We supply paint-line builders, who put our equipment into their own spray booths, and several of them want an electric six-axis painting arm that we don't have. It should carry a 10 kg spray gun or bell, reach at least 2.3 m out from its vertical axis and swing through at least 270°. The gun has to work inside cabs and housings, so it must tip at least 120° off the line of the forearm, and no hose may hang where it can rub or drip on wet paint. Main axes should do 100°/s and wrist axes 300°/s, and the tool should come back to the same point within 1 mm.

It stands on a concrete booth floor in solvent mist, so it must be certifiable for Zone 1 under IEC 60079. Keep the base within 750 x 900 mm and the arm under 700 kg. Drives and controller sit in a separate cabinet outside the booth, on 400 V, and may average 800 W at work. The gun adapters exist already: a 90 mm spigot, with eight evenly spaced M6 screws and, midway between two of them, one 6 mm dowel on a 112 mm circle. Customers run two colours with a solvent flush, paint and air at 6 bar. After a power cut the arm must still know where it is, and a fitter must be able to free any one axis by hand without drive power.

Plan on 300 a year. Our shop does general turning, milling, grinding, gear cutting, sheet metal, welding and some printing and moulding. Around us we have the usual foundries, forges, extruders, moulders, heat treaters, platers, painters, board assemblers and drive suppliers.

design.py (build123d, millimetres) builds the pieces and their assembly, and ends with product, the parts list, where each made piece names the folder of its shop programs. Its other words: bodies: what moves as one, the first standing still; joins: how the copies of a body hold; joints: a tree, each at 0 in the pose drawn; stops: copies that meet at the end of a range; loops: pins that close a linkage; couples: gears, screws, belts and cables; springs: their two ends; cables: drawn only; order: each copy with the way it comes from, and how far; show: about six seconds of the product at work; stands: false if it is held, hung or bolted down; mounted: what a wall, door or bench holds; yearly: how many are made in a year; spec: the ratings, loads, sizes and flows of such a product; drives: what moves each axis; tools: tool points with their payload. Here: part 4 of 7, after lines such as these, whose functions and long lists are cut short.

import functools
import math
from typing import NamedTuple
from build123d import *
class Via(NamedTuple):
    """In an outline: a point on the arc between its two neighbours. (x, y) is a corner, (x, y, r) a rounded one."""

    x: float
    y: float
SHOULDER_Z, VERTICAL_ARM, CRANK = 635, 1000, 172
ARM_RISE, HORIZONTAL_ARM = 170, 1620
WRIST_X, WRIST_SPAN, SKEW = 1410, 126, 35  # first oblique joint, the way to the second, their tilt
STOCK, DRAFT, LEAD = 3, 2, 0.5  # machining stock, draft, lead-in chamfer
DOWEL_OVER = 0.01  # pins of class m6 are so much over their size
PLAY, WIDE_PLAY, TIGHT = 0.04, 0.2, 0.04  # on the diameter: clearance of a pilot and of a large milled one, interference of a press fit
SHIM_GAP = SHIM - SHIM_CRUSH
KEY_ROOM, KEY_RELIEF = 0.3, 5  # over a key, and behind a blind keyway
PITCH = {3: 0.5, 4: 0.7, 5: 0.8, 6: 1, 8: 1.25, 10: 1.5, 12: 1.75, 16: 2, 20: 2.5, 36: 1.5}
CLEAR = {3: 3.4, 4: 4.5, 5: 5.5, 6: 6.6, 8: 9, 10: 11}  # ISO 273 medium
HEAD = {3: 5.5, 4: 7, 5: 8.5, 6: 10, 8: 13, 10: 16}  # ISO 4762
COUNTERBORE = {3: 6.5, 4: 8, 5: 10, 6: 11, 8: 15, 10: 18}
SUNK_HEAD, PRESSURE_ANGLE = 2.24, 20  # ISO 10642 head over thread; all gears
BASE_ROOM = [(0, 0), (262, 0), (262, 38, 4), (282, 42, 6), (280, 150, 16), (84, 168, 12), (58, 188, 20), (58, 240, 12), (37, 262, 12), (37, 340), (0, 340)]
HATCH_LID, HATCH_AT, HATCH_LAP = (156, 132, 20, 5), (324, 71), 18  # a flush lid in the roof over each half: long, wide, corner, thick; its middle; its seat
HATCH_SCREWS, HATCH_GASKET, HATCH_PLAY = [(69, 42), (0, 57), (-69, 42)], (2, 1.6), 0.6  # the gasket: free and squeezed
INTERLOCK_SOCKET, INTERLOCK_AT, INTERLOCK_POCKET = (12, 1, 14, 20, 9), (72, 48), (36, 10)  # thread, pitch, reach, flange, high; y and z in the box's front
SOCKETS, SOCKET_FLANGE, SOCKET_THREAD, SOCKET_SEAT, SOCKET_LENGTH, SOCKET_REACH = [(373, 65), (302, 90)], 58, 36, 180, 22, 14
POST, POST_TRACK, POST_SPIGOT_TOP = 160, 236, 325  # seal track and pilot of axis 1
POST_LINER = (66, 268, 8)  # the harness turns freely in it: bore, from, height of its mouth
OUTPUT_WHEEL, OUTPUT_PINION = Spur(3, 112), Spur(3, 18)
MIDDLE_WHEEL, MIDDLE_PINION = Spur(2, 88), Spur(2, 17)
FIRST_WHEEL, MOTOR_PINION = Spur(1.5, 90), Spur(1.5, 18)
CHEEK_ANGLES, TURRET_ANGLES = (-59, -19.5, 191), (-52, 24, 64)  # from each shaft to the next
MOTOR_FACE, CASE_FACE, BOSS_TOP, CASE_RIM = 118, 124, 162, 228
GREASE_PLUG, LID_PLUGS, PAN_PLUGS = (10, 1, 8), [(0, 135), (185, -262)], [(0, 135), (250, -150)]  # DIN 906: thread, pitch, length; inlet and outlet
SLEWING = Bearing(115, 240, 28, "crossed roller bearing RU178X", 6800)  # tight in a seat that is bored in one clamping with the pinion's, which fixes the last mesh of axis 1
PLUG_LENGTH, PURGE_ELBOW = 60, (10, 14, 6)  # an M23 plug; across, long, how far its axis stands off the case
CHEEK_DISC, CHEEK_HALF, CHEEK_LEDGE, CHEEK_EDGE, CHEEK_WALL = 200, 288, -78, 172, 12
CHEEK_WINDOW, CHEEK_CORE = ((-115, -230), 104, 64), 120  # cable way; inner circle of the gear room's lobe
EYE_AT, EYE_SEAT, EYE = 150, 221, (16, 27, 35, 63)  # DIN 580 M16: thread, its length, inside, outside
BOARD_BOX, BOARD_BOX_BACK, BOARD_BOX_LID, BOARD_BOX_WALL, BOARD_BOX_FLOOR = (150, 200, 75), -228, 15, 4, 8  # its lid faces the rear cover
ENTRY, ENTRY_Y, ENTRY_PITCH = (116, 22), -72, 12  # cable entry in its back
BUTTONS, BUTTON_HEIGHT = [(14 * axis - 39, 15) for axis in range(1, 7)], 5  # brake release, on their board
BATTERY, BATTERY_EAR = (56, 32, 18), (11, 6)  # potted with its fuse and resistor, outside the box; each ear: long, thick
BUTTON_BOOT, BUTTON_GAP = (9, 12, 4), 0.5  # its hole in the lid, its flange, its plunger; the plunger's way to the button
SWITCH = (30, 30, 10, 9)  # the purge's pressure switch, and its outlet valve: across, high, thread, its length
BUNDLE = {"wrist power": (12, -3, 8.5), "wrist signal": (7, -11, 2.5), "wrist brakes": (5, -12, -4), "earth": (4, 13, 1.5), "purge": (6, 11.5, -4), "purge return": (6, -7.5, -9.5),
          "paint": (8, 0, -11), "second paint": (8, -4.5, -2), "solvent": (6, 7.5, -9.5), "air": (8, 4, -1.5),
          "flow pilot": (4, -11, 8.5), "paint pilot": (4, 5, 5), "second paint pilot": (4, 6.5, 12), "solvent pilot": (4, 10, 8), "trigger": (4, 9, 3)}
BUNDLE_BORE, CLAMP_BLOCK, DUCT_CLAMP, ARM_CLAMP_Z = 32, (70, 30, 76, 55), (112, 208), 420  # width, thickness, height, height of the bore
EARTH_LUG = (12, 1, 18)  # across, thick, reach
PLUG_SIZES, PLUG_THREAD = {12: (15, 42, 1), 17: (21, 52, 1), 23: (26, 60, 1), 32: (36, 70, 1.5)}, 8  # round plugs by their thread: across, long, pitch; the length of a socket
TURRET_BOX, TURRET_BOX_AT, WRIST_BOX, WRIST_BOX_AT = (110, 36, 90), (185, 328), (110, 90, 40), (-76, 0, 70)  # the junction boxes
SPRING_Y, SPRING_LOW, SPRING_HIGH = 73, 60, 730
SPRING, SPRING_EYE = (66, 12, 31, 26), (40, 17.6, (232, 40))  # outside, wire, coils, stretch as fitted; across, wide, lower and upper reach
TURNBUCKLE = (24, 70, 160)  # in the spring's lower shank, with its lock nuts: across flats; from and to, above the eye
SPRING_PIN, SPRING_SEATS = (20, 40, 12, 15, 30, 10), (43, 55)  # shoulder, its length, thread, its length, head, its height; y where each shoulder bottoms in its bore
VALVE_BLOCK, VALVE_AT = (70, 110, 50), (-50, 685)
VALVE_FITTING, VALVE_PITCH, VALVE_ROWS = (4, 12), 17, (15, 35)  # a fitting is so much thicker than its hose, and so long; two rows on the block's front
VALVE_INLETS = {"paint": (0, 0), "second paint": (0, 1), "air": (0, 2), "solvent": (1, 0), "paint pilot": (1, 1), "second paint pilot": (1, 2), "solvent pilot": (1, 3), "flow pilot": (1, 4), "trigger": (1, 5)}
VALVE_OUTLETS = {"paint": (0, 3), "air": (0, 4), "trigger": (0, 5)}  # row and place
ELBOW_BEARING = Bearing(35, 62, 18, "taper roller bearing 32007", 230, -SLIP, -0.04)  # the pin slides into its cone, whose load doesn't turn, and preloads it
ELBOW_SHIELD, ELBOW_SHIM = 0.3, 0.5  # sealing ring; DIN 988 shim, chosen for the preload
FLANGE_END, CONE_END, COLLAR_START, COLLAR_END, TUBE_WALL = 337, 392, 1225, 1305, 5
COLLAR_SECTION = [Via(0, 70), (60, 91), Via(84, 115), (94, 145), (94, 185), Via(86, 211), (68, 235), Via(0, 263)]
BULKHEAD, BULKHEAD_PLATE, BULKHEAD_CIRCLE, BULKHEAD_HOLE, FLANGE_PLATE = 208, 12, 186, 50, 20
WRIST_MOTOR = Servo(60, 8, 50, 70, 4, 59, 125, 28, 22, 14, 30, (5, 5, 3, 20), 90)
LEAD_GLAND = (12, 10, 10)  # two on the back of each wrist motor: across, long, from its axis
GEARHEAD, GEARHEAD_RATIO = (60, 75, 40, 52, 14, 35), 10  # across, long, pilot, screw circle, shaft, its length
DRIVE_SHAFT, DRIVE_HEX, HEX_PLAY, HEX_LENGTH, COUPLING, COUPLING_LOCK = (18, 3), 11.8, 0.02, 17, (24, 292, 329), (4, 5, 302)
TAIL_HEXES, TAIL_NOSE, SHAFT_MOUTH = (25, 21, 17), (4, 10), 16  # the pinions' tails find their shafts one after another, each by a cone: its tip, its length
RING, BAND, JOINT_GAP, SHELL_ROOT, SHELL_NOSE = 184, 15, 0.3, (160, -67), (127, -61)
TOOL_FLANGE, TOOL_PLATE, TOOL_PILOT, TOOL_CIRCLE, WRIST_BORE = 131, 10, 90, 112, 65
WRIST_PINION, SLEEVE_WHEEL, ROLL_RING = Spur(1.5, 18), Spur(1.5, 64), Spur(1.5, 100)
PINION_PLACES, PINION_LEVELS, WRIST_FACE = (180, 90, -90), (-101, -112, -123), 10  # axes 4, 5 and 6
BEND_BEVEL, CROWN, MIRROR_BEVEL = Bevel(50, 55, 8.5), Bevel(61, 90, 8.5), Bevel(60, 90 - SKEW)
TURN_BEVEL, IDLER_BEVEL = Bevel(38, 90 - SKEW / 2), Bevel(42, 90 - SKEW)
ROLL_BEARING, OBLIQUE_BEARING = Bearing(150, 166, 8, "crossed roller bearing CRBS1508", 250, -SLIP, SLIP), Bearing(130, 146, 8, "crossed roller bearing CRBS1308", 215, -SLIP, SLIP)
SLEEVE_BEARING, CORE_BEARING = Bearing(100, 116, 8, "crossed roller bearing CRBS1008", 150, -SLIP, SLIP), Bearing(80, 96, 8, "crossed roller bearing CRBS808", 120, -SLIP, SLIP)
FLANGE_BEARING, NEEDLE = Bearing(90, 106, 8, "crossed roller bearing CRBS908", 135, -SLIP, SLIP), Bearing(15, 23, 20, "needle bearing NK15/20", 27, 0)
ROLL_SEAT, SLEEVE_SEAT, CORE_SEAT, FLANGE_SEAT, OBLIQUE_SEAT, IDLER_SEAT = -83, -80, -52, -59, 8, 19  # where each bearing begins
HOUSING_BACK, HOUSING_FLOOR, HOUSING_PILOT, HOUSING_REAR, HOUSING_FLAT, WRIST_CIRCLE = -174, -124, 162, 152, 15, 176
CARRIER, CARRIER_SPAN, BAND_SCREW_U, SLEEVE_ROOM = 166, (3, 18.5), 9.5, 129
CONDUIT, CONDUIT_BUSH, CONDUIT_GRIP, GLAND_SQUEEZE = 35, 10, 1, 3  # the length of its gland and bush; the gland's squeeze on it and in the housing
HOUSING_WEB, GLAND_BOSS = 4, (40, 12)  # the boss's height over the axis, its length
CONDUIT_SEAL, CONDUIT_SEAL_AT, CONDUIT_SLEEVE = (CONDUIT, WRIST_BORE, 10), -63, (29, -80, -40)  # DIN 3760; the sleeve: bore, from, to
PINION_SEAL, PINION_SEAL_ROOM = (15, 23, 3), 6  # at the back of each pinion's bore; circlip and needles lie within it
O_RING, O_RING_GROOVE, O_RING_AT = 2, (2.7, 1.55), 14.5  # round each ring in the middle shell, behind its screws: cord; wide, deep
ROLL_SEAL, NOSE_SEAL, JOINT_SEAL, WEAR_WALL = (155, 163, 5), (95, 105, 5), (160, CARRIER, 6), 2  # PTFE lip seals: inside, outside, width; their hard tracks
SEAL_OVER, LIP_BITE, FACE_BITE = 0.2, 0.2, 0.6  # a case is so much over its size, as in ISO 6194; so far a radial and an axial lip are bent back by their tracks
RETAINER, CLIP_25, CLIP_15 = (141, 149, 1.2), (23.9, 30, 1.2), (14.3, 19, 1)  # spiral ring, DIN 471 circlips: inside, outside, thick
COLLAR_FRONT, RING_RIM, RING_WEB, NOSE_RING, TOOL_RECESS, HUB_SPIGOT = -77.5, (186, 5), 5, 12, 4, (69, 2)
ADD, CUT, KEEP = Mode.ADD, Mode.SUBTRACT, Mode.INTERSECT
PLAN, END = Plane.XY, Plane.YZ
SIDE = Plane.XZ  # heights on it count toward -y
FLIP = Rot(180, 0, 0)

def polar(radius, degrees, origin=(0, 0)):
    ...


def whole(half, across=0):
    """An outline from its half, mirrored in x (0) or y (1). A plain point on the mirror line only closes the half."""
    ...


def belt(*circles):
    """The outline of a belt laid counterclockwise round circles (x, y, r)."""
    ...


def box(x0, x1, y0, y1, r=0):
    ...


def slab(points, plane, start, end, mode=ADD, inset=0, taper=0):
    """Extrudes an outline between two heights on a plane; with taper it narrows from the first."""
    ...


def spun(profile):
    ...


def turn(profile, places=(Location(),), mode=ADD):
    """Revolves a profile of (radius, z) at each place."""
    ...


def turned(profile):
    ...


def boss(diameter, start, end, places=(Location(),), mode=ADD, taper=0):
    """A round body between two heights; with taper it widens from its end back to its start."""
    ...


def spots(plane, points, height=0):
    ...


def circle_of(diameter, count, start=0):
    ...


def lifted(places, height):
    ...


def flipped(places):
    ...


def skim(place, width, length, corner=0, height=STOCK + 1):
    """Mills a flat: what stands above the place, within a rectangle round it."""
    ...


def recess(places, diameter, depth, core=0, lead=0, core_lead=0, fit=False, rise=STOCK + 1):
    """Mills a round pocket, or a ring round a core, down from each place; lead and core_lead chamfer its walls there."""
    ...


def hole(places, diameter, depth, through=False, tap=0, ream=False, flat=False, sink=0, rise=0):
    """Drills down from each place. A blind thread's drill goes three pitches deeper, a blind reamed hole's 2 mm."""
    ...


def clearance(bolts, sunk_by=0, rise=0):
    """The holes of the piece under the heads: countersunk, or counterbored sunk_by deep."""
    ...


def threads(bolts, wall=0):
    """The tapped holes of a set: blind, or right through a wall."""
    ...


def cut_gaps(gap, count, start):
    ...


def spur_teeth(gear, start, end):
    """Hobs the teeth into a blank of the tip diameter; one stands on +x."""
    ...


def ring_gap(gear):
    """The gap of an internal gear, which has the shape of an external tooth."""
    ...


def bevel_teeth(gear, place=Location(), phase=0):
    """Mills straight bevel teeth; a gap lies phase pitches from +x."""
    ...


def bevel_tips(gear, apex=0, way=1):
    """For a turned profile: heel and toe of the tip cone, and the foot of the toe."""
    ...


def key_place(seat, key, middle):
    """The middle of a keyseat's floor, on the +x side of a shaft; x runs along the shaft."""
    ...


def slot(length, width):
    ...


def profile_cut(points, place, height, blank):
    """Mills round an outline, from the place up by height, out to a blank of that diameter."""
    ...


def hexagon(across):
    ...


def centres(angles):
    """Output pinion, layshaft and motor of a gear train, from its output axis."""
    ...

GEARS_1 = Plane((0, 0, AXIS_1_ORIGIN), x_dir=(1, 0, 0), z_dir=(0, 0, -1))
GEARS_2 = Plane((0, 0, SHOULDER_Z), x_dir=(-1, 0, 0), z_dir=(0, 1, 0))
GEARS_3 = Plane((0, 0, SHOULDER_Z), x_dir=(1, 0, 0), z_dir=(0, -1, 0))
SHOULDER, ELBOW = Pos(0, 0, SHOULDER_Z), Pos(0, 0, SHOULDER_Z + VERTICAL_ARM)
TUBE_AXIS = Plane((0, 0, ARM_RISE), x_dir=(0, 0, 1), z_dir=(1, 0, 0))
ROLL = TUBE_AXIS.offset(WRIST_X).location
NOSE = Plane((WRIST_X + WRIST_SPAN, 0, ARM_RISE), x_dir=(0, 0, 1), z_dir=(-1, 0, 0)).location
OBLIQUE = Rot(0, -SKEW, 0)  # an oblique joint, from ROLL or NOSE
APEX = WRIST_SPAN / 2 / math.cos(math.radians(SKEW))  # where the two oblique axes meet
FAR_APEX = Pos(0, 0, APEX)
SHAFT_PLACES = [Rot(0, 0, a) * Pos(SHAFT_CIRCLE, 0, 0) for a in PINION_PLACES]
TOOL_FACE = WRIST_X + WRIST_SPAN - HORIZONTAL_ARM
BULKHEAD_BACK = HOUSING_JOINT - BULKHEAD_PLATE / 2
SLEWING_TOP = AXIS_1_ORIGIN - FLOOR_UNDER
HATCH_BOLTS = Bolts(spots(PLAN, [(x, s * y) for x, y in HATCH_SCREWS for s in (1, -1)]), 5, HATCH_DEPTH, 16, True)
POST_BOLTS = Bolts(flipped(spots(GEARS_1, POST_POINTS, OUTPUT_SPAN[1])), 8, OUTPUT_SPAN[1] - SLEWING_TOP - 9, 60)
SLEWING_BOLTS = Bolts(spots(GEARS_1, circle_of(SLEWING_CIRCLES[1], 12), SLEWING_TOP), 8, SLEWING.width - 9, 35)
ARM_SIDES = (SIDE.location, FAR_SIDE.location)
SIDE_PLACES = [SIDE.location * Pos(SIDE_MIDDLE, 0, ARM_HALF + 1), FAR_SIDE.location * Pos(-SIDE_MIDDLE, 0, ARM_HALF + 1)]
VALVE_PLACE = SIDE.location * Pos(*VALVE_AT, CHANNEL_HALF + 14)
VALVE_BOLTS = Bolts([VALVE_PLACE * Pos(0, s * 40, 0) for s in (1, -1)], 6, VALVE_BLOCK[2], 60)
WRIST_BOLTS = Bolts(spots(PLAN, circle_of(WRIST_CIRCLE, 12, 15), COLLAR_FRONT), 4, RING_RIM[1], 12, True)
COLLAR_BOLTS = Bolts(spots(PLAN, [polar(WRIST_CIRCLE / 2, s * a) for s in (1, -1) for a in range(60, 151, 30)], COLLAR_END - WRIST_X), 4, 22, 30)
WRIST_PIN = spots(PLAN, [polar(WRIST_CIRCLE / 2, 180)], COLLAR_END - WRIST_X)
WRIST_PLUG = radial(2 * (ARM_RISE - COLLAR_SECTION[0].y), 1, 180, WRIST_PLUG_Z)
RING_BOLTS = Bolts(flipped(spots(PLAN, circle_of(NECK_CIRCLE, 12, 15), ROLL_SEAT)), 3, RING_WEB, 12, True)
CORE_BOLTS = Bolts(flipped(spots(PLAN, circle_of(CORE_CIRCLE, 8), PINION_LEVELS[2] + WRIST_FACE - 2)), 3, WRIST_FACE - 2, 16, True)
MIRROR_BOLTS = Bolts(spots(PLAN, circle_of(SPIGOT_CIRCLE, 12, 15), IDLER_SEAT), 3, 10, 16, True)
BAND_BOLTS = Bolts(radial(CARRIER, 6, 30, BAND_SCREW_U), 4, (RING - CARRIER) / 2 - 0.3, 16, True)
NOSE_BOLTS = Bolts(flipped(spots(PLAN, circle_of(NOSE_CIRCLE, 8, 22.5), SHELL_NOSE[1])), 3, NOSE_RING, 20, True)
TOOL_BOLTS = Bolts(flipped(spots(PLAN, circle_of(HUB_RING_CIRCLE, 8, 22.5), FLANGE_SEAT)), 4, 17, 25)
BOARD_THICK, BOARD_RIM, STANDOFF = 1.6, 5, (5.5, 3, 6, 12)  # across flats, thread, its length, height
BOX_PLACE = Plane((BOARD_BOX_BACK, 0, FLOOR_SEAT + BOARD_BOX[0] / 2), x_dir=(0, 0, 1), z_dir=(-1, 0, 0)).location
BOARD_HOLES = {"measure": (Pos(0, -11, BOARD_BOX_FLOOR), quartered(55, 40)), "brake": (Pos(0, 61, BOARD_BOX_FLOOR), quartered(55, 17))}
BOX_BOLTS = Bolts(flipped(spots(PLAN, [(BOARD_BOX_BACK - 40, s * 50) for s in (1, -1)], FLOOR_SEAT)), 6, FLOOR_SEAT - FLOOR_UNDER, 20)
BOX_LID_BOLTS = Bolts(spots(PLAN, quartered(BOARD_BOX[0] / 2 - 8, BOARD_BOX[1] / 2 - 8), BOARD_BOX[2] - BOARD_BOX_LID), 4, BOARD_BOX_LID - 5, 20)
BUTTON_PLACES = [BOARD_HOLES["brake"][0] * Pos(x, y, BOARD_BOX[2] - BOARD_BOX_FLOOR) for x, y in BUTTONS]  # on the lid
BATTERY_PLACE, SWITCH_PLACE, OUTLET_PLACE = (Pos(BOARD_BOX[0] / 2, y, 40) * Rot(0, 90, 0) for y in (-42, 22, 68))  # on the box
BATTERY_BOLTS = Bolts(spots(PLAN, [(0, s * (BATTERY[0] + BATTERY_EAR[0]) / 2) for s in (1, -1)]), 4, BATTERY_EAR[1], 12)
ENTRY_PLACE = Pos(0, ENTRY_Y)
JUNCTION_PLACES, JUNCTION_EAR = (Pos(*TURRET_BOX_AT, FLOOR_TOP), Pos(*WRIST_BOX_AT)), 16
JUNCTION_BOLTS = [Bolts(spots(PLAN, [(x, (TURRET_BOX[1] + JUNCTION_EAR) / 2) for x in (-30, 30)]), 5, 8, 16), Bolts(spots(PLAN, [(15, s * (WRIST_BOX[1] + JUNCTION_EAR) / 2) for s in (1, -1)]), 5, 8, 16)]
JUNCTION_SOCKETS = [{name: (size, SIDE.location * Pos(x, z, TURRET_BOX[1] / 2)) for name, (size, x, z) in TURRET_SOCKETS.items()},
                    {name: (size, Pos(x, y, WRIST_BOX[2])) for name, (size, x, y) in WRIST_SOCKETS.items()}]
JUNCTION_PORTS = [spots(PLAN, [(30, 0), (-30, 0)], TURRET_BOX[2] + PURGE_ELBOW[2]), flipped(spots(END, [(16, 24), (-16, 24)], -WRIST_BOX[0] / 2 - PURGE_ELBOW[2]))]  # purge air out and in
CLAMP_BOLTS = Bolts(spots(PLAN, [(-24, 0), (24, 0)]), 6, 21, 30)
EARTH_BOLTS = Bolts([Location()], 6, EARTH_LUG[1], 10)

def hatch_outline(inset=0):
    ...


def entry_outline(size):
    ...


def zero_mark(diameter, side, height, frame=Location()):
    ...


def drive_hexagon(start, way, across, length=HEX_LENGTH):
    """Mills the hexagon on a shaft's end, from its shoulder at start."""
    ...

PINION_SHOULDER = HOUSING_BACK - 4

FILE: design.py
# ---- Wrist gearing ----
def make_wrist_housing():
    """Bolted to the tube's face; carries each pinion in two needle bearings and a seal."""
    face, teeth, seat = COLLAR_END - WRIST_X, PINION_LEVELS[0] - LEAD, ROLL_BEARING.housing / 2
    pilot, blank, bore, room, ring_room = (HOUSING_PILOT - WIDE_PLAY) / 2, 102, WRIST_BORE / 2, SLEEVE_WHEEL.tip + 2.5, ROLL_RING.radius + 5.6
    step, rear = face - FLANGE_PLATE, HOUSING_REAR / 2
    section = [type(p)(p[1] - ARM_RISE, p[0]) if isinstance(p, Via) else (p[1] - ARM_RISE, p[0]) for p in whole(COLLAR_SECTION)]
    with BuildPart() as housing:
        turned([(bore, HOUSING_BACK, 1), (rear, HOUSING_BACK, 1), (rear, step), (pilot, step, 1), (pilot, face), (blank, face), (blank, COLLAR_FRONT), (seat, COLLAR_FRONT, LEAD),
                (seat, ROLL_SEAT - SHIM_GAP), (ring_room, ROLL_SEAT - SHIM_GAP), (ring_room, teeth), (room, teeth), (room, HOUSING_FLOOR), (bore, HOUSING_FLOOR)])
        profile_cut(section, Pos(0, 0, face - LEAD), COLLAR_FRONT - face + 1, 2 * blank)
        for x, web, top in ((HOUSING_FLAT, GLAND_BOSS[1], HOUSING_FLOOR - HOUSING_BACK), (GLAND_BOSS[0], HOUSING_WEB, GLAND_BOSS[1])):
            skim(Pos(x + 40, 0, HOUSING_FLOOR - web) * FLIP, 80, 190, height=top - web + 1)
        recess(lifted(SHAFT_PLACES, teeth), 2 * WRIST_PINION.tip + 2, teeth - HOUSING_FLOOR, rise=0.2)
        recess(flipped(lifted(SHAFT_PLACES, HOUSING_BACK)), NEEDLE.housing, HOUSING_FLOOR - HOUSING_BACK + LEAD, lead=LEAD, fit=True, rise=0.2)
        clearance(COLLAR_BOLTS, sunk_by=COLLAR_FRONT - face - COLLAR_BOLTS.grip)
        threads(WRIST_BOLTS)
        hole(flipped(WRIST_PIN), 4, 6, ream=True)
        hole(WRIST_PLUG, GREASE_PLUG[0], -WRIST_PLUG[0].position.X - ring_room, through=True, tap=GREASE_PLUG[1])
    return housing.part


def wrist_pinion(level, hexagon_length):
    journal, shoulder, stub, (groove, _, clip) = NEEDLE.journal / 2, 10.5, NEEDLE.bore / 2 - LEAD, CLIP_15
    tail, seat, end = PINION_SHOULDER - hexagon_length, HOUSING_BACK + PINION_SEAL_ROOM - 0.1, level + WRIST_FACE
    tip, cone = tail - TAIL_NOSE[1], DRIVE_HEX / 2 - LEAD
    with BuildPart() as pinion:
        turned([(0, tip), (TAIL_NOSE[0] / 2, tip), (cone, tail), (stub, tail + 2), (stub, PINION_SHOULDER), (stub + 0.1, PINION_SHOULDER), (journal, PINION_SHOULDER + 2), (journal, seat - clip - 0.1),
                (groove / 2, seat - clip - 0.1), (groove / 2, seat), (journal, seat), (journal, HOUSING_FLOOR), (shoulder, HOUSING_FLOOR), (shoulder, level), (WRIST_PINION.tip, level),
                (WRIST_PINION.tip, end, LEAD), (0, end)])
        drive_hexagon(PINION_SHOULDER, -1, DRIVE_HEX - HEX_PLAY, hexagon_length)
        spur_teeth(WRIST_PINION, level, end)
    return pinion.part


def make_roll_pinion():
    return wrist_pinion(PINION_LEVELS[0], TAIL_HEXES[0])


def make_bend_pinion():
    return wrist_pinion(PINION_LEVELS[1], TAIL_HEXES[1])


def make_turn_pinion():
    return wrist_pinion(PINION_LEVELS[2], TAIL_HEXES[2])


def land(bearing, outer=False):
    """The radius to which a shoulder may bear on a ring."""
    height = 0.15 * (bearing.outside - bearing.bore)
    return bearing.outside / 2 - height if outer else bearing.bore / 2 + height


def make_bearing_ring():
    """Centres on the roll bearing and clamps it in the wrist housing; holds the roll seal."""
    clamp, front, rim, neck = ROLL_SEAT + ROLL_BEARING.width, SHELL_ROOT[1] - JOINT_GAP, COLLAR_FRONT + RING_RIM[1], ROLL_SEAL[1] / 2 + 1
    pilot, bore, seat, floor = (ROLL_BEARING.outside + PLAY) / 2, land(ROLL_BEARING, True), ROLL_SEAL[1] / 2, front - ROLL_SEAL[2]
    with BuildPart() as ring:
        turned([(pilot, COLLAR_FRONT, 0.3), (RING_RIM[0] / 2, COLLAR_FRONT), (RING_RIM[0] / 2, rim), (neck, rim), (neck, front), (seat, front, 0.3), (seat, floor), (bore, floor),
                (bore, clamp), (pilot, clamp)])
        clearance(WRIST_BOLTS)
        zero_mark(RING_RIM[0], -90, (COLLAR_FRONT + rim) / 2)
    return ring.part


def wear_ring(seal, start, end):
    """The hard, ground track of a lip seal."""
    bore, r = seal[0] / 2 - WEAR_WALL, seal[0] / 2
    with BuildPart() as ring:
        turned([(bore, start, 0.3), (r, start, LEAD), (r, end, LEAD), (bore, end, 0.3)])
    return ring.part


def make_roll_track():
    return wear_ring(ROLL_SEAL, ROLL_SEAT + ROLL_BEARING.width + SHIM_GAP, SHELL_ROOT[1])


def make_nose_track():
    return wear_ring(NOSE_SEAL, TOOL_FACE + TOOL_PLATE, FLANGE_SEAT)


def make_ring_gear():
    start, end, web = PINION_LEVELS[0], PINION_LEVELS[0] + WRIST_FACE, ROLL_SEAT - RING_WEB
    tips, relief, outside = ROLL_RING.radius - ROLL_RING.module, ROLL_RING.radius + 1.5 * ROLL_RING.module, ROLL_RING.radius + 5
    hub, seat, front = (SLEEVE_ROOM - PLAY) / 2, SLEEVE_BEARING.housing / 2, SLEEVE_SEAT + SLEEVE_BEARING.width
    clamp, shoulder = land(ROLL_BEARING), land(SLEEVE_BEARING, True)
    with BuildPart() as gap:
        slab(ring_gap(ROLL_RING), PLAN, start, end)
    with BuildPart() as gear:
        turned([(tips, start), (outside, start, LEAD), (outside, ROLL_SEAT - LEAD), (clamp, ROLL_SEAT - LEAD), (clamp, ROLL_SEAT), (hub, ROLL_SEAT), (hub, front, LEAD), (seat, front, LEAD),
                (seat, SLEEVE_SEAT), (shoulder, SLEEVE_SEAT), (shoulder, web), (relief, web), (relief, end), (tips, end)])
        clearance(RING_BOLTS)
        cut_gaps(gap.part, ROLL_RING.teeth, 180 / ROLL_RING.teeth)
    return gear.part


def make_bend_sleeve():
    (heel, toe, foot), start, end = bevel_tips(BEND_BEVEL), PINION_LEVELS[1], PINION_LEVELS[1] + WRIST_FACE
    bore, waist, seat, collar = CORE_BEARING.bore / 2 + 1, SLEEVE_WHEEL.radius - 2.5, SLEEVE_BEARING.journal / 2, land(SLEEVE_BEARING)
    shoulder, inner, ledge = SLEEVE_SEAT + SLEEVE_BEARING.width, CORE_BEARING.housing / 2, land(CORE_BEARING, True)
    with BuildPart() as sleeve:
        turned([(bore, start, LEAD), (SLEEVE_WHEEL.tip, start, LEAD), (SLEEVE_WHEEL.tip, end), (waist, end), (waist, SLEEVE_SEAT - 1), (seat, SLEEVE_SEAT - 1, 1), (seat, shoulder),
                (collar, shoulder), (collar, heel[1] - 16), (heel[0] - 3, heel[1] - 8), heel, toe, foot, (inner, foot[1], LEAD), (inner, CORE_SEAT), (ledge, CORE_SEAT),
                (ledge, CORE_SEAT - 1), (bore, CORE_SEAT - 1)])
        spur_teeth(SLEEVE_WHEEL, start, end)
        bevel_teeth(BEND_BEVEL)
    return sleeve.part


def make_turn_sleeve():
    (heel, toe, foot), back, bore = bevel_tips(TURN_BEVEL), CORE_BOLTS.places[0].position.Z, WRIST_BORE / 2
    seat, tail, collar, shoulder = CORE_BEARING.journal / 2, CORE_BEARING.bore / 2 - 0.1, land(CORE_BEARING), CORE_SEAT + CORE_BEARING.width + SHIM_GAP
    with BuildPart() as sleeve:
        turned([(bore, back), (tail, back, LEAD), (tail, CORE_SEAT - 2), (seat, CORE_SEAT - 1), (seat, shoulder), (collar, shoulder), (collar, heel[1] - 14),
                (heel[0], heel[1] - 8), heel, toe, foot, (bore, foot[1], 1)])
        threads(CORE_BOLTS)
        bevel_teeth(TURN_BEVEL)
    return sleeve.part


def make_turn_wheel():
    start, end, seat, pilot = PINION_LEVELS[2], PINION_LEVELS[2] + WRIST_FACE, CORE_BOLTS.places[0].position.Z, (CORE_BEARING.bore - 0.2 + PLAY) / 2
    with BuildPart() as wheel:
        turned([(WRIST_BORE / 2 - 1, start), (SLEEVE_WHEEL.tip, start, LEAD), (SLEEVE_WHEEL.tip, end, LEAD), (pilot, end, LEAD), (pilot, seat), (WRIST_BORE / 2 - 1, seat)])
        clearance(CORE_BOLTS)
        spur_teeth(SLEEVE_WHEEL, start, end)
    return wheel.part


def carrier(toothed):
    """Holds an oblique joint's bearing in the middle shell, and the joint's seal runs on its hardened face; the first one has the crown of axis 5."""
    (start, end), seat, groove = CARRIER_SPAN, OBLIQUE_BEARING.housing / 2, OBLIQUE_SEAT + OBLIQUE_BEARING.width
    heel, toe, _ = bevel_tips(CROWN, way=-1)
    face = [toe, heel, (heel[0], start)] if toothed else [(toe[0], start)]
    r, (wide, deep) = CARRIER / 2, O_RING_GROOVE
    o_ring = [(r - inward, O_RING_AT + s * wide / 2) for inward, s in ((0, -1), (deep, -1), (deep, 1), (0, 1))]
    with BuildPart() as ring:
        turned([*face, (r, start), *o_ring, (r, end, LEAD), (seat, end, LEAD), (seat, groove + RETAINER[2]), (RETAINER[1] / 2, groove + RETAINER[2]),
                (RETAINER[1] / 2, groove), (seat, groove), (seat, OBLIQUE_SEAT), (toe[0], OBLIQUE_SEAT)])
        threads(BAND_BOLTS, CARRIER / 2 - toe[0])
        if toothed:
            bevel_teeth(CROWN, FLIP)
    return ring.part


def make_crown_ring():
    return carrier(True)


def make_carrier_ring():
    return carrier(False)


def make_mirror_gear():
    """One on each end shell; meshing inside the middle shell, they keep the third the mirror image of the first."""
    (heel, toe, _), lid = bevel_tips(MIRROR_BEVEL, APEX), IDLER_SEAT + MIRROR_BOLTS.grip
    seat, shoulder = SLEEVE_BEARING.housing / 2, IDLER_SEAT + SLEEVE_BEARING.width + SHIM_GAP
    pilot, clamp = (OBLIQUE_BEARING.bore + PLAY) / 2, OBLIQUE_SEAT + OBLIQUE_BEARING.width + SHIM_GAP
    bore, collar, back = land(SLEEVE_BEARING, True) - 1, land(OBLIQUE_BEARING), CARRIER_SPAN[1] + 1
    with BuildPart() as gear:
        turned([(bore, lid), (bore, shoulder), (seat, shoulder), (seat, IDLER_SEAT, LEAD), (pilot, IDLER_SEAT), (pilot, clamp, LEAD), (collar, clamp), (collar, back),
                (heel[0], back), heel, toe, (toe[0] - 1, lid)])
        clearance(MIRROR_BOLTS)
        bevel_teeth(MIRROR_BEVEL, FAR_APEX, 0.25)
    return gear.part


def make_idler():
    """A double bevel ring in each oblique joint passes axis 6 on."""
    (heel, toe, foot), (far_heel, far_toe, far_foot) = bevel_tips(TURN_BEVEL, way=-1), bevel_tips(IDLER_BEVEL, APEX)
    bore, seat, shoulder = WRIST_BORE / 2, SLEEVE_BEARING.journal / 2, IDLER_SEAT + SLEEVE_BEARING.width + SHIM_GAP
    with BuildPart() as idler:
        turned([(bore, foot[1], 1), foot, toe, heel, (heel[0], IDLER_SEAT), (seat, IDLER_SEAT, LEAD), (seat, shoulder), (far_heel[0], shoulder), far_heel, far_toe, far_foot, (bore, far_foot[1], 1)])
        bevel_teeth(TURN_BEVEL, FLIP, 0.5)
        bevel_teeth(IDLER_BEVEL, FAR_APEX, 0.25)
    return idler.part


def make_flange_gear():
    (heel, toe, foot), bore, seat, shoulder = bevel_tips(TURN_BEVEL), WRIST_BORE / 2, FLANGE_BEARING.journal / 2, FLANGE_SEAT + FLANGE_BEARING.width + SHIM_GAP
    spigot, back = (HUB_SPIGOT[0] - PLAY) / 2, FLANGE_SEAT - HUB_SPIGOT[1]
    with BuildPart() as gear:
        turned([(bore, back), (spigot, back, LEAD), (spigot, FLANGE_SEAT), (seat, FLANGE_SEAT, LEAD), (seat, shoulder), (heel[0], shoulder), heel, toe, foot, (bore, foot[1], 1)])
        threads(TOOL_BOLTS)
        bevel_teeth(TURN_BEVEL)
    return gear.part


def make_nose_ring():
    """Clamps the flange's bearing in the third shell and holds the nose seal."""
    back, front, pilot = SHELL_NOSE[1], SHELL_NOSE[1] - NOSE_RING, (FLANGE_BEARING.housing - PLAY) / 2
    bore, seat, floor, clamp, face = NOSE_SEAL[0] / 2 + 1, NOSE_SEAL[1] / 2, front + NOSE_SEAL[2], land(FLANGE_BEARING, True), FLANGE_SEAT - SHIM_GAP
    with BuildPart() as ring:
        turned([(seat, front, LEAD), (SHELL_NOSE[0] / 2, front, LEAD), (SHELL_NOSE[0] / 2, back), (pilot, back), (pilot, face, 0.3), (clamp, face), (clamp, back), (bore, back),
                (bore, floor), (seat, floor)])
        clearance(NOSE_BOLTS)
        zero_mark(SHELL_NOSE[0], 90, front + 3)
    return ring.part

def make_tool_flange():
    bore, hub, pilot, rim = WRIST_BORE / 2, (NOSE_SEAL[0] + TIGHT) / 2 - WEAR_WALL, TOOL_PILOT / 2, TOOL_FLANGE / 2
    floor, back, socket = TOOL_FACE + TOOL_RECESS, TOOL_FACE + TOOL_PLATE, FLANGE_SEAT - HUB_SPIGOT[1] - 0.2
    with BuildPart() as flange:
        turned([(bore, floor, 1), (pilot, floor), (pilot, TOOL_FACE, LEAD), (rim, TOOL_FACE, 1), (rim, back, LEAD), (hub, back), (hub, FLANGE_SEAT, LEAD),
                (HUB_SPIGOT[0] / 2, FLANGE_SEAT, LEAD), (HUB_SPIGOT[0] / 2, socket), (bore, socket)])
        clearance(TOOL_BOLTS, sunk_by=FLANGE_SEAT - TOOL_BOLTS.grip - floor)
        hole(flipped(spots(PLAN, circle_of(TOOL_CIRCLE, 8, 22.5), TOOL_FACE)), 6, TOOL_PLATE, through=True, tap=PITCH[6])
        hole(flipped(spots(PLAN, [polar(TOOL_CIRCLE / 2, 0)], TOOL_FACE)), 6, TOOL_PLATE, through=True, ream=True)
        zero_mark(TOOL_FLANGE, 90, back - 3)
    return flange.part


# ---- Boards ----
def board_size(name):
    x, y = BOARD_HOLES[name][1][0]
    return 2 * (x + BOARD_RIM), 2 * (y + BOARD_RIM)


def board(name):
    with BuildPart() as plate:
        with BuildSketch():
            Rectangle(*board_size(name))
            with Locations(*BOARD_HOLES[name][1]):
                Circle(1.6, mode=CUT)
        extrude(amount=BOARD_THICK)
    return plate.part


def make_measurement_board():
    return board("measure")


def make_brake_board():
    return board("brake")


# ---- Bought parts ----
def rod(diameter, start, end, bore=0):
    return spun([(bore / 2, start), (diameter / 2, start), (diameter / 2, end), (bore / 2, end)])


@functools.cache
def make_screw(size, length, sunk=False):
    """ISO 4762, or countersunk to ISO 10642."""
    r, socket = size / 2, {3: 2.5, 4: 3, 5: 4, 6: 5, 8: 6, 10: 8}[size] - sunk * (0.5 if size < 5 else 1)
    head = [(r, r - SUNK_HEAD * r), (SUNK_HEAD * r, 0), (0, 0)] if sunk else [(r, 0), (HEAD[size] / 2, 0), (HEAD[size] / 2, size, size / 10), (0, size)]
    top = head[-1][1]
    with BuildPart() as screw:
        turn([(0, -length), (r, -length, size / 10), *head])
        slab(hexagon(socket), PLAN, top - (0.35 if sunk else 0.55) * size, top, CUT)
    return screw.part


def make_dowel(diameter, length):
    r = (diameter + DOWEL_OVER) / 2
    return spun([(0, 0), (r, 0, diameter / 10), (r, length, diameter / 10), (0, length)])


def make_key(key):
    with BuildPart() as part:
        slab(slot(key[3], key[0]), PLAN, 0, key[1])
    return part.part


def make_race(bearing, outer=False):
    """One ring of a bearing; the inner one carries the rollers, the outer one their track."""
    edge, step, width = (bearing.outside if outer else bearing.bore) / 2, land(bearing, outer), bearing.width
    middle, track = (bearing.bore + bearing.outside) / 4 + (0.02 if outer else -0.02), min(width / 4, (bearing.outside - bearing.bore) / 12)
    return spun([(edge, 0, 0.3), (step, 0), (step, 0.3), (middle, 0.3), (middle, width / 2 - track), (middle + track, width / 2), (middle, width / 2 + track),
                 (middle, width - 0.3), (step, width - 0.3), (step, width), (edge, width, 0.3)])


def make_separable_race(bearing, outer=False):
    """One ring of an NJ bearing. The outer one carries the rollers; the inner one slides into them, up to its one rib, which is at the top."""
    (track, rib), width, step = (d / 2 for d in bearing.raceway), bearing.width, land(bearing, True)
    start, end = 0.2 * width, 0.8 * width
    if outer:
        edge, rollers, top = bearing.outside / 2, track + 0.02, end - 0.02
        return spun([(edge, 0, 0.3), (step, 0), (step, start), (rollers, start), (rollers, top, 0.3), (step, top), (step, width), (edge, width, 0.3)])
    return spun([(bearing.bore / 2, 0, 0.3), (track, 0, LEAD), (track, end), (rib, end), (rib, width), (bearing.bore / 2, width, 0.3)])


def make_lip_seal(seal, over=0):
    lip, outside, width = seal[0] / 2, (seal[1] + over) / 2, seal[2]
    return spun([(lip + 1, 0), (outside, 0, LEAD), (outside, width, LEAD), (outside - 2, width), (outside - 2, 3), (lip + 3, 3), (lip + 3, width - 2), (lip + 1, width - 2),
                 (lip - 0.2, width - 4), (lip + 1, width - 7)])


def make_grommet(seat, wall, bore, lap=3):
    """Its lips lie on both sides of a wall that begins at z = 0."""
    r, lip = seat / 2, seat / 2 + lap
    return spun([(bore / 2, -3, 1), (lip, -3, 2), (lip, 0), (r, 0), (r, wall), (lip, wall), (lip, wall + 3, 2), (bore / 2, wall + 3, 1)])


def make_slim_seal(seal):
    """A thin case with a PTFE lip, drawn free."""
    lip, outside, width = seal[0] / 2, (seal[1] + SEAL_OVER) / 2, seal[2]
    return spun([(lip + 1, 0), (outside, 0, 0.3), (outside, width, 0.3), (outside - 1, width), (outside - 1, 1), (lip + 1.5, 1), (lip + 0.7, width - 1.5), (lip - LIP_BITE, width - 1.5),
                 (lip - LIP_BITE, width - 2.5)])


def make_face_seal():
    """Its case is pressed into an end shell; its lip, drawn free, leans outward onto the ring in the middle shell."""
    inside, outside, height = JOINT_SEAL[0] / 2, (JOINT_SEAL[1] + SEAL_OVER) / 2, JOINT_SEAL[2] + FACE_BITE
    return spun([(inside, 0, LEAD), (outside, 0, 0.3), (outside, 2.5), (outside - 0.8, 2.5), (outside - 0.8, 1), (inside + 1, 1), (inside + 1, 3), (outside - 0.8, height - 0.7),
                 (outside - 0.8, height), (outside - 1.5, height), (inside, 3)])


def make_o_ring():
    """Drawn free, on the floor of its groove."""
    with BuildPart() as ring:
        Torus(CARRIER / 2 - O_RING_GROOVE[1] + O_RING / 2, O_RING / 2)
    return ring.part


def make_conduit_sleeve():
    bore, start, end = CONDUIT_SLEEVE
    return spun([(bore / 2, start, 1), (CONDUIT / 2, start, 1), (CONDUIT / 2, end, 1), (bore / 2, end)])


def shim_sizes(bearing, outer):
    """A shim bears on one ring only."""
    step = round(2 * land(bearing, outer), 1)
    return (step, bearing.outside - 0.1) if outer else (bearing.bore + 0.1, step)


def make_needle_bearing(bearing):
    """With its running clearance."""
    return rod(bearing.outside, 0, bearing.width, bearing.bore + 0.03)


def make_clip(clip):
    inside, outside, thick = clip
    with BuildPart() as ring:
        add(rod(outside, 0, thick, inside))
        slab(box(0, outside, -1.5, 1.5), PLAN, 0, thick, CUT)
    return ring.part


def servo_body(motor):
    """Square, with the corners cut back for the screws."""
    half, flat = motor.body / 2, (motor.circle - HEAD[motor.screw]) / 2 - 2
    side = flat * math.sqrt(2) - half
    return [p for x, y in ((1, 1), (-1, 1), (-1, -1), (1, -1)) for p in [(x * half, y * side), (x * side, y * half)][:: x * y]]


def keyed_shaft(diameter, key, end):
    boss(diameter, 0, end)
    with Locations(key_place(diameter, key, end - 3 - key[3] / 2)):
        add(make_key(key))


def purge_ports(motor):
    """The mouths of the purge elbows on case and end cap; z points out of them, toward the motor's back."""
    places = ((motor.body / 2, -motor.plate - 26), (motor.body / 3, 4 - motor.length))
    return [Rot(0, 0, motor.ports) * Pos(r + PURGE_ELBOW[2], 0, z) * FLIP for r, z in places]


def purge_elbow(port):
    across, length, reach = PURGE_ELBOW
    boss(across, -length, 0, [port])
    boss(across - 2, -reach - 1, 0, [port * Pos(0, 0, across / 2 - length) * Rot(0, 90, 0)])


def make_stator(motor):
    """The motor's face is at z = 0; its shaft points to +z."""
    half, back = motor.flange / 2, motor.brake + motor.cap - motor.length
    with BuildPart() as case:
        slab(box(-half, half, -half, half, motor.plate / 2), PLAN, -motor.plate, 0)
        slab(servo_body(motor), PLAN, back, -motor.plate)
        turn([(0, 0), (motor.pilot / 2, 0), (motor.pilot / 2, 3, LEAD), (0, 3)])
        purge_elbow(purge_ports(motor)[0])
        boss(motor.shaft + 0.06, back, 3, mode=CUT)
        boss(0.58 * motor.body + 1, back + 8, -motor.plate - 4, mode=CUT)
        boss(CLEAR[motor.screw], -motor.plate, 0, spots(PLAN, circle_of(motor.circle, 4, 45)), CUT)
    return case.part


def make_rotor(motor):
    with BuildPart() as rotor:
        boss(motor.shaft, 6 - motor.length, 0)
        boss(0.58 * motor.body, motor.brake + motor.cap - motor.length + 8.1, -motor.plate - 4.1)
        keyed_shaft(motor.shaft, motor.key, motor.stickout)
    return rotor.part


def make_brake(motor):
    back = motor.cap - motor.length
    with BuildPart() as brake:
        slab(servo_body(motor), PLAN, back, back + motor.brake)
        boss(motor.shaft + 0.5, back, back + motor.brake, mode=CUT)
    return brake.part


def motor_outlets(motor):
    return [Pos(motor.body / 2, s * motor.body / 8, motor.cap / 2 - motor.length) * Rot(0, 90, 0) for s in (1, -1)]


def motor_plugs(motor):
    """Power and resolver sockets on the end cap, or the glands of its fixed leads; z points out of their mouths."""
    if not motor.angled:
        return flipped(spots(PLAN, [(s * LEAD_GLAND[2], 0) for s in (1, -1)], -motor.length - LEAD_GLAND[1]))
    return [place * Pos(0, 0, motor.angled[0]) * Rot(0, -90, 0) * Pos(0, 0, motor.angled[1]) for place in motor_outlets(motor)]


def make_resolver(motor):
    with BuildPart() as cap:
        turn([(0, -motor.length), (motor.body / 3, -motor.length, 2), (motor.body / 3, motor.cap - motor.length), (0, motor.cap - motor.length)])
        if motor.angled:
            boss(motor.body / 6, -motor.body / 4, motor.angled[0], motor_outlets(motor))
            boss(motor.body / 5, -motor.angled[1] - motor.body / 10, 0, motor_plugs(motor))
        else:
            boss(LEAD_GLAND[0], -LEAD_GLAND[1], 0, motor_plugs(motor))
        purge_elbow(purge_ports(motor)[1])
        boss(motor.shaft + 0.5, 5 - motor.length, motor.cap - motor.length, mode=CUT)
    return cap.part


GEARHEAD_TAPS = [*((5, p, 12) for p in spots(PLAN, circle_of(GEARHEAD[3], 4, 45))),
                 *((4, p, 12) for p in flipped(spots(PLAN, circle_of(WRIST_MOTOR.circle, 4, 45), -GEARHEAD[1])))]


def make_gearhead_case():
    across, length, pilot, _, shaft, _ = GEARHEAD
    with BuildPart() as case:
        slab(box(-across / 2, across / 2, -across / 2, across / 2, 4), PLAN, -length, 0)
        turn([(0, 0), (pilot / 2, 0), (pilot / 2, 3, LEAD), (0, 3)])
        boss(shaft + 0.06, -length, 3, mode=CUT)
        boss(WRIST_MOTOR.pilot + PLAY, -length, 4 - length, mode=CUT)
        boss(28.06, -length, 30 - length, mode=CUT)
        boss(44, 30 - length, -16, mode=CUT)
        for size, place, depth in GEARHEAD_TAPS:
            boss(size, -depth, 0, [place], CUT)
    return case.part


def make_gearhead_input():
    length, key = GEARHEAD[1], WRIST_MOTOR.key
    with BuildPart() as hub:
        boss(28, 5 - length, 30 - length)
        boss(40, 30.1 - length, 36 - length)
        boss(24, 29 - length, 31 - length)
        boss(WRIST_MOTOR.shaft, -length, WRIST_MOTOR.stickout + 1 - length, mode=CUT)
        slab(box(0, WRIST_MOTOR.shaft / 2 - key[2] + key[1] + KEY_ROOM, -key[0] / 2, key[0] / 2), PLAN, -length, WRIST_MOTOR.stickout - length, CUT)
    return hub.part


def make_gearhead_output():
    with BuildPart() as carrier:
        boss(43, 36.1 - GEARHEAD[1], -16.1)
        boss(GEARHEAD[4], -17, 0)
        keyed_shaft(GEARHEAD[4], WRIST_MOTOR.key, GEARHEAD[5])
    return carrier.part


def make_hex_part(across, height, thread=0, length=0, bore=0, depth=0):
    """A bolt, nut or spacer: its hexagon stands on z = 0 and its stud points down."""
    with BuildPart() as part:
        slab(hexagon(across), PLAN, 0, height)
        if thread:
            boss(thread, -length, 0)
        if bore:
            boss(bore, height - depth, height, mode=CUT)
    return part.part


def make_socket(passages=()):
    """A bulkhead connector or, with passages of these bores and places, a hose coupling."""
    r, flange = SOCKET_THREAD / 2, SOCKET_FLANGE / 2
    with BuildPart() as socket:
        turn([(0, -SOCKET_REACH), (r, -SOCKET_REACH, 1), (r, 0), (flange, 0), (flange, 7, 1), (r + 4, 7), (r + 4, SOCKET_LENGTH, 1), (r, SOCKET_LENGTH), (r, 10), (0, 10)])
        for bore, place in passages:
            boss(bore, -SOCKET_REACH, SOCKET_LENGTH, [Pos(*place)], CUT)
    return socket.part


def make_set_screw(size, length):
    """ISO 4026, or a DIN 906 plug; its top is at z = 0."""
    with BuildPart() as screw:
        turn([(0, -length), (size / 2, -length, size / 8), (size / 2, 0), (0, 0)])
        slab(hexagon(size / 2), PLAN, -0.4 * length, 0, CUT)
    return screw.part


def make_shield():
    """A steel sealing ring, clamped on a bearing's inner ring; its rim runs on the outer one."""
    bore, flat, rim, thick = ELBOW_BEARING.journal / 2 + 0.02, land(ELBOW_BEARING) + 3.5, ELBOW_BEARING.outside / 2 - 1, ELBOW_SHIELD
    return spun([(bore, 0), (flat, 0), (flat + 1, 0.1), (rim, 0.1), (rim, thick + 0.1), (flat + 1, thick + 0.1), (flat, thick), (bore, thick)])


def make_post_liner():
    (bore, start, mouth), seat = POST_LINER, BASE_ROOM[-2][0] + 0.2
    return spun([(bore / 2, start, 2), (seat, start, 1), (seat, POST_SPIGOT_TOP), (seat + 6, POST_SPIGOT_TOP), (seat + 6, POST_SPIGOT_TOP + mouth, 1), (bore / 2, POST_SPIGOT_TOP + mouth, 5)])


def make_harness_clamp(height=CLAMP_BLOCK[2], ways=((BUNDLE_BORE, 0, CLAMP_BLOCK[3]),)):
    """Grips the bundle, or each hose by itself; a way is a diameter, x and z."""
    width, thick = CLAMP_BLOCK[:2]
    with BuildPart() as clamp:
        slab(box(-width / 2, width / 2, -thick / 2, thick / 2, 3), PLAN, 0, height)
        for d, x, z in ways:
            boss(d, -thick, thick, spots(SIDE, [(x, z)]), CUT)
        boss(CLEAR[CLAMP_BOLTS.size], 0, height, CLAMP_BOLTS.places, CUT)
        boss(COUNTERBORE[CLAMP_BOLTS.size], 0, height, CLAMP_BOLTS.heads, CUT)
    return clamp.part


def make_window_trim():
    (x, y), width, height = CHEEK_WINDOW
    window, inside = box(x - width / 2, x + width / 2, y - height / 2, y + height / 2, 20), CASE_FACE + CHEEK_WALL
    with BuildPart() as trim:
        slab(window, PLAN, CASE_FACE, inside)
        for start in (CASE_FACE - 1.5, inside):
            slab(window, PLAN, start, start + 1.5, inset=-3)
        slab(window, PLAN, CASE_FACE - 2, inside + 2, CUT, inset=2)
    return trim.part


def make_earth_lug():
    across, thick, reach = EARTH_LUG
    with BuildPart() as lug:
        slab(belt((0, 0, across / 2), (reach - 3, 0, 3)), PLAN, 0, thick)
        slab(box(reach - 9, reach, -3, 3), PLAN, 0, 6)
        boss(CLEAR[EARTH_BOLTS.size], 0, thick, mode=CUT)
    return lug.part


# The tapped holes of the board box: thread, place, depth.
BOX_TAPS = [*((BOX_LID_BOLTS.size, p, 13) for p in BOX_LID_BOLTS.places), *((BOX_BOLTS.size, p, 10) for p in BOX_BOLTS.within(BOX_PLACE).places),
            *((SWITCH[2], p, SWITCH[3]) for p in (SWITCH_PLACE, OUTLET_PLACE)), *((BATTERY_BOLTS.size, p, 8) for p in BATTERY_BOLTS.on(BATTERY_PLACE).places),
            *((STANDOFF[1], p * Pos(x, y), STANDOFF[2] + 1) for p, points in BOARD_HOLES.values() for x, y in points)]


def box_shell(start, end, floor, mouth):
    """The board box or its lid, with a post in each corner."""
    plan = box(-BOARD_BOX[0] / 2, BOARD_BOX[0] / 2, -BOARD_BOX[1] / 2, BOARD_BOX[1] / 2, 8)
    slab(plan, PLAN, start, end)
    slab(plan, PLAN, floor, mouth, CUT, inset=BOARD_BOX_WALL)
    boss(13, start, end, [Pos(p.position.X, p.position.Y) for p in BOX_LID_BOLTS.places])


def make_board_box():
    top = BOARD_BOX[2] - BOARD_BOX_LID
    with BuildPart() as case:
        box_shell(0, top, BOARD_BOX_FLOOR, top)
        boss(14, -12, 0, BOX_BOLTS.within(BOX_PLACE).places)
        boss(20, -SWITCH[3], 0, [SWITCH_PLACE, OUTLET_PLACE])
        boss(10, -11, 0, BATTERY_BOLTS.on(BATTERY_PLACE).places)
        slab(entry_outline(ENTRY), Plane(ENTRY_PLACE), 0, BOARD_BOX_FLOOR, CUT)
        for size, place, depth in BOX_TAPS:
            boss(size, -depth, 0, [place], CUT)
    return case.part


def make_board_box_lid():
    seam, top = BOARD_BOX[2] - BOARD_BOX_LID, BOARD_BOX[2]
    with BuildPart() as lid:
        box_shell(seam, top, seam, top - BOARD_BOX_WALL)
        boss(CLEAR[BOX_LID_BOLTS.size], 0, BOARD_BOX_LID, BOX_LID_BOLTS.places, CUT)
        boss(COUNTERBORE[BOX_LID_BOLTS.size], 0, BOARD_BOX_LID, BOX_LID_BOLTS.heads, CUT)
        boss(BUTTON_BOOT[0], -BOARD_BOX_WALL, 0, BUTTON_PLACES, CUT)
    return lid.part


def make_battery():
    (length, width, height), (ear, thick) = BATTERY, BATTERY_EAR
    with BuildPart() as unit:
        slab(box(-width / 2, width / 2, -length / 2, length / 2, 3), PLAN, 0, height)
        slab(box(-ear / 2, ear / 2, -length / 2 - ear, length / 2 + ear, 3), PLAN, 0, thick)
        boss(CLEAR[BATTERY_BOLTS.size], 0, thick, BATTERY_BOLTS.places, CUT)
    return unit.part


def make_interlock_socket():
    thread, _, reach, flange, height = INTERLOCK_SOCKET
    with BuildPart() as socket:
        add(make_hex_part(flange, 3, thread, reach))
        boss(thread, 3, height)
        boss(thread - 3, 3, height, mode=CUT)
    return socket.part


def make_button_boot():
    """Seals its hole in the lid; a thumb on its dome pushes the plunger, through its guide, onto a release button."""
    neck, flange, plunger = (size / 2 for size in BUTTON_BOOT)
    tip, inside = BOARD_BOX_FLOOR + STANDOFF[3] + BOARD_THICK + BUTTON_HEIGHT + BUTTON_GAP - BOARD_BOX[2], -BOARD_BOX_WALL
    return spun([(0, tip), (plunger, tip, LEAD), (plunger, tip + 10), (neck - 1, tip + 10), (neck - 1, inside - 4), (neck + 0.6, inside - 1), (neck + 0.6, inside), (neck, inside),
                 (neck, 0), (flange, 0), (flange, 2), (neck, 2), (neck, 6, 2), (0, 6)])


def make_cable_entry(size, wall, ways):
    """Seals and grips each cable; its lips lie on both sides of a wall that begins at z = 0."""
    with BuildPart() as entry:
        slab(entry_outline(size), PLAN, 0, wall)
        for start in (-2, wall):
            slab(entry_outline(size), PLAN, start, start + 2, inset=-2)
        for d, x in ways.values():
            boss(d, -2, wall + 2, [Pos(x, 0)], CUT)
    return entry.part


def make_hatch_gasket():
    """Drawn free."""
    with BuildPart() as gasket:
        slab(hatch_outline(), PLAN, 0, HATCH_GASKET[0])
        slab(hatch_outline(HATCH_LAP), PLAN, 0, HATCH_GASKET[0], CUT)
        boss(CLEAR[HATCH_BOLTS.size], 0, HATCH_GASKET[0], HATCH_BOLTS.places, CUT)
    return gasket.part


def make_eye_bolt():
    thread, length, inside, outside = EYE
    with BuildPart() as eye:
        turn([(0, -length), (thread / 2, -length, 1), (thread / 2, 0), (inside / 2, 0), (inside / 2, 6), (inside / 2 - 6, 12), (0, 12)])
        with Locations(SIDE.location * Pos(0, outside / 2 + 0.5, 0)):
            Torus((inside + outside) / 4, (outside - inside) / 4)
    return eye.part


def make_stud_part(diameter, height, thread, length):
    """A buffer, switch or valve: a round body on z = 0 with a threaded stud under it."""
    return spun([(0, -length), (thread / 2, -length, 1), (thread / 2, 0), (diameter / 2, 0), (diameter / 2, height, 2), (0, height)])


def make_spring():
    """Closely wound, with an eye screwed into each end. The lower eye, at the origin, has a long shank, so that the coils lie in the wide part of the arm."""
    (outside, wire, _, _), (across, width, (low, high)), span = SPRING, SPRING_EYE, SPRING_HIGH - SPRING_LOW
    with BuildPart() as spring:
        boss(outside, low, span - high)
        boss(outside - 2 * wire, low + 2 * wire, span - high - 2 * wire, mode=CUT)
        slab(hexagon(TURNBUCKLE[0]), PLAN, *TURNBUCKLE[1:])
        for z, end in ((0, low), (span, span - high)):
            boss(width - 1.6, z, end)
            boss(across, -width / 2, width / 2, spots(SIDE, [(0, z)]))
            boss(SPRING_PIN[0] + 0.1, -width, width, spots(SIDE, [(0, z)]), CUT)
    return spring.part


def make_spring_pin():
    shoulder, top, thread, length, head, height = SPRING_PIN
    r = (shoulder - PLAY) / 2
    with BuildPart() as pin:
        turn([(0, -length), (thread / 2, -length, 1), (thread / 2, 0), (r, 0, 0.3), (r, top), (head / 2, top), (head / 2, top + height, 1), (0, top + height)])
        slab(hexagon(10), PLAN, top + height - 7, top + height, CUT)
    return pin.part


def valve_port(row, k):
    """The mouth of a hose fitting on the regulator; z points out of it."""
    return END.location * Pos(VALVE_PITCH * (k - 2.5), VALVE_ROWS[row], VALVE_BLOCK[0] / 2 + VALVE_FITTING[1])


def make_valve_block():
    (width, length, height), (thicker, reach) = VALVE_BLOCK, VALVE_FITTING
    with BuildPart() as block:
        slab(box(-width / 2, width / 2, -length / 2, length / 2, 6), PLAN, 0, height)
        boss(44, height, height + 12)
        boss(CLEAR[VALVE_BOLTS.size], 0, height, VALVE_BOLTS.within(VALVE_PLACE).places, CUT)
        for name, port in (*VALVE_INLETS.items(), *VALVE_OUTLETS.items()):
            boss(BUNDLE[name][0] + thicker, -reach, 0, [valve_port(*port)])
    return block.part


def make_junction(k):
    """With a threaded socket for each lead, two purge ports, and an ear for each screw."""
    (length, width, height), bolts, r = (TURRET_BOX, WRIST_BOX)[k], JUNCTION_BOLTS[k], JUNCTION_EAR / 2
    with BuildPart() as case:
        slab(box(-length / 2, length / 2, -width / 2, width / 2, 4), PLAN, 0, height)
        for x, y, _ in (place.position for place in bolts.places):
            slab(box(x - r, x + r, *sorted((0, y + math.copysign(r, y))), r - 1), PLAN, 0, bolts.grip)
        for size, place in JUNCTION_SOCKETS[k].values():
            boss(size, 0, PLUG_THREAD, [place])
        boss(PURGE_ELBOW[0], -PURGE_ELBOW[2], 0, JUNCTION_PORTS[k])
        boss(CLEAR[bolts.size], 0, bolts.grip, bolts.places, CUT)
    return case.part


def make_plug(size):
    """Its coupling nut is screwed onto a socket that stands on z = 0."""
    across, length, _ = PLUG_SIZES[size]
    r, nut, back = across / 2, 2 * PLUG_THREAD, across / 2 - 1.5
    return spun([(0, PLUG_THREAD), (size / 2, PLUG_THREAD), (size / 2, 1), (r, 1, LEAD), (r, nut, LEAD), (back, nut), (back, length, 1), (0, length)])


def make_slewing_ring(outer):
    bolts = (SLEWING_BOLTS if outer else POST_BOLTS).within(GEARS_1.location * Pos(0, 0, SLEWING_TOP))
    with BuildPart() as ring:
        add(make_race(SLEWING, outer))
        boss(CLEAR[bolts.size], -bolts.grip, 0, bolts.heads, CUT)
        boss(HEAD[bolts.size] + 1, 0, SLEWING.width, bolts.heads, CUT)
    return ring.part


# ---- Where the pieces stand ----
def meshing(driver, place, follower, centre):
    """The place of a gear at centre, turned into mesh with the driver."""
    toward = math.degrees(math.atan2(centre[1] - place.position.Y, centre[0] - place.position.X))
    pitches = (toward - place.orientation.Z) * driver.teeth / 360
    return Pos(*centre) * Rot(0, 0, toward + 180 - (0.5 - pitches) % 1 * 360 / follower.teeth)


STAGES = ((OUTPUT_WHEEL, OUTPUT_PINION), (MIDDLE_WHEEL, MIDDLE_PINION), (FIRST_WHEEL, MOTOR_PINION))
TRAINS = ((GEARS_1.location, TURRET_ANGLES), (GEARS_2.location, CHEEK_ANGLES), (GEARS_3.location, CHEEK_ANGLES))


def train_places(frame, angles):
    places = [Location()]
    for (wheel, pinion), centre in zip(STAGES, centres(angles)):
        places.append(meshing(wheel, places[-1], pinion, centre))
    return [frame * place for place in places]


WHEELS, PINIONS, LAYSHAFTS, MOTOR_SHAFTS = zip(*(train_places(*train) for train in TRAINS))
MOTORS = [frame * Pos(*centres(angles)[2], MOTOR_FACE) * Rot(0, 0, plugs) for (frame, angles), plugs in zip(TRAINS, (90, 0, 180))]
TUBE, WRIST, TIP = ELBOW * TUBE_AXIS.location, ELBOW * ROLL, ELBOW * NOSE
OBLIQUES = (WRIST * OBLIQUE, TIP * OBLIQUE)
DRIVE_LINES = [TUBE * place * Rot(0, 0, 180 / WRIST_PINION.teeth) for place in SHAFT_PLACES]
WRIST_PINIONS = lifted(DRIVE_LINES, WRIST_X)
GEARHEADS = [TUBE * place * Pos(0, 0, BULKHEAD_BACK) for place in SHAFT_PLACES]
WRIST_MOTORS = [place * Pos(0, 0, -GEARHEAD[1]) * Rot(0, 0, 180) for place in GEARHEADS]
ELBOW_SIDES = [ELBOW * side for side in ARM_SIDES]
ROD_ENDS = (GEARS_3.location * Pos(-CRANK, 0, 0), ELBOW * Pos(-CRANK, 0, 0) * SIDE.location)
ARM_COVERS = [SHOULDER * place for place in SIDE_PLACES]
JUNCTIONS = (JUNCTION_PLACES[0], ELBOW * JUNCTION_PLACES[1])
PLUGGED = {size: [(k, JUNCTIONS[k] * place) for k, sockets in enumerate(JUNCTION_SOCKETS) for thread, place in sockets.values() if thread == size] for size in PLUG_SIZES}
BOARDS = {name: BOX_PLACE * place * Pos(0, 0, STANDOFF[3]) for name, (place, _) in BOARD_HOLES.items()}
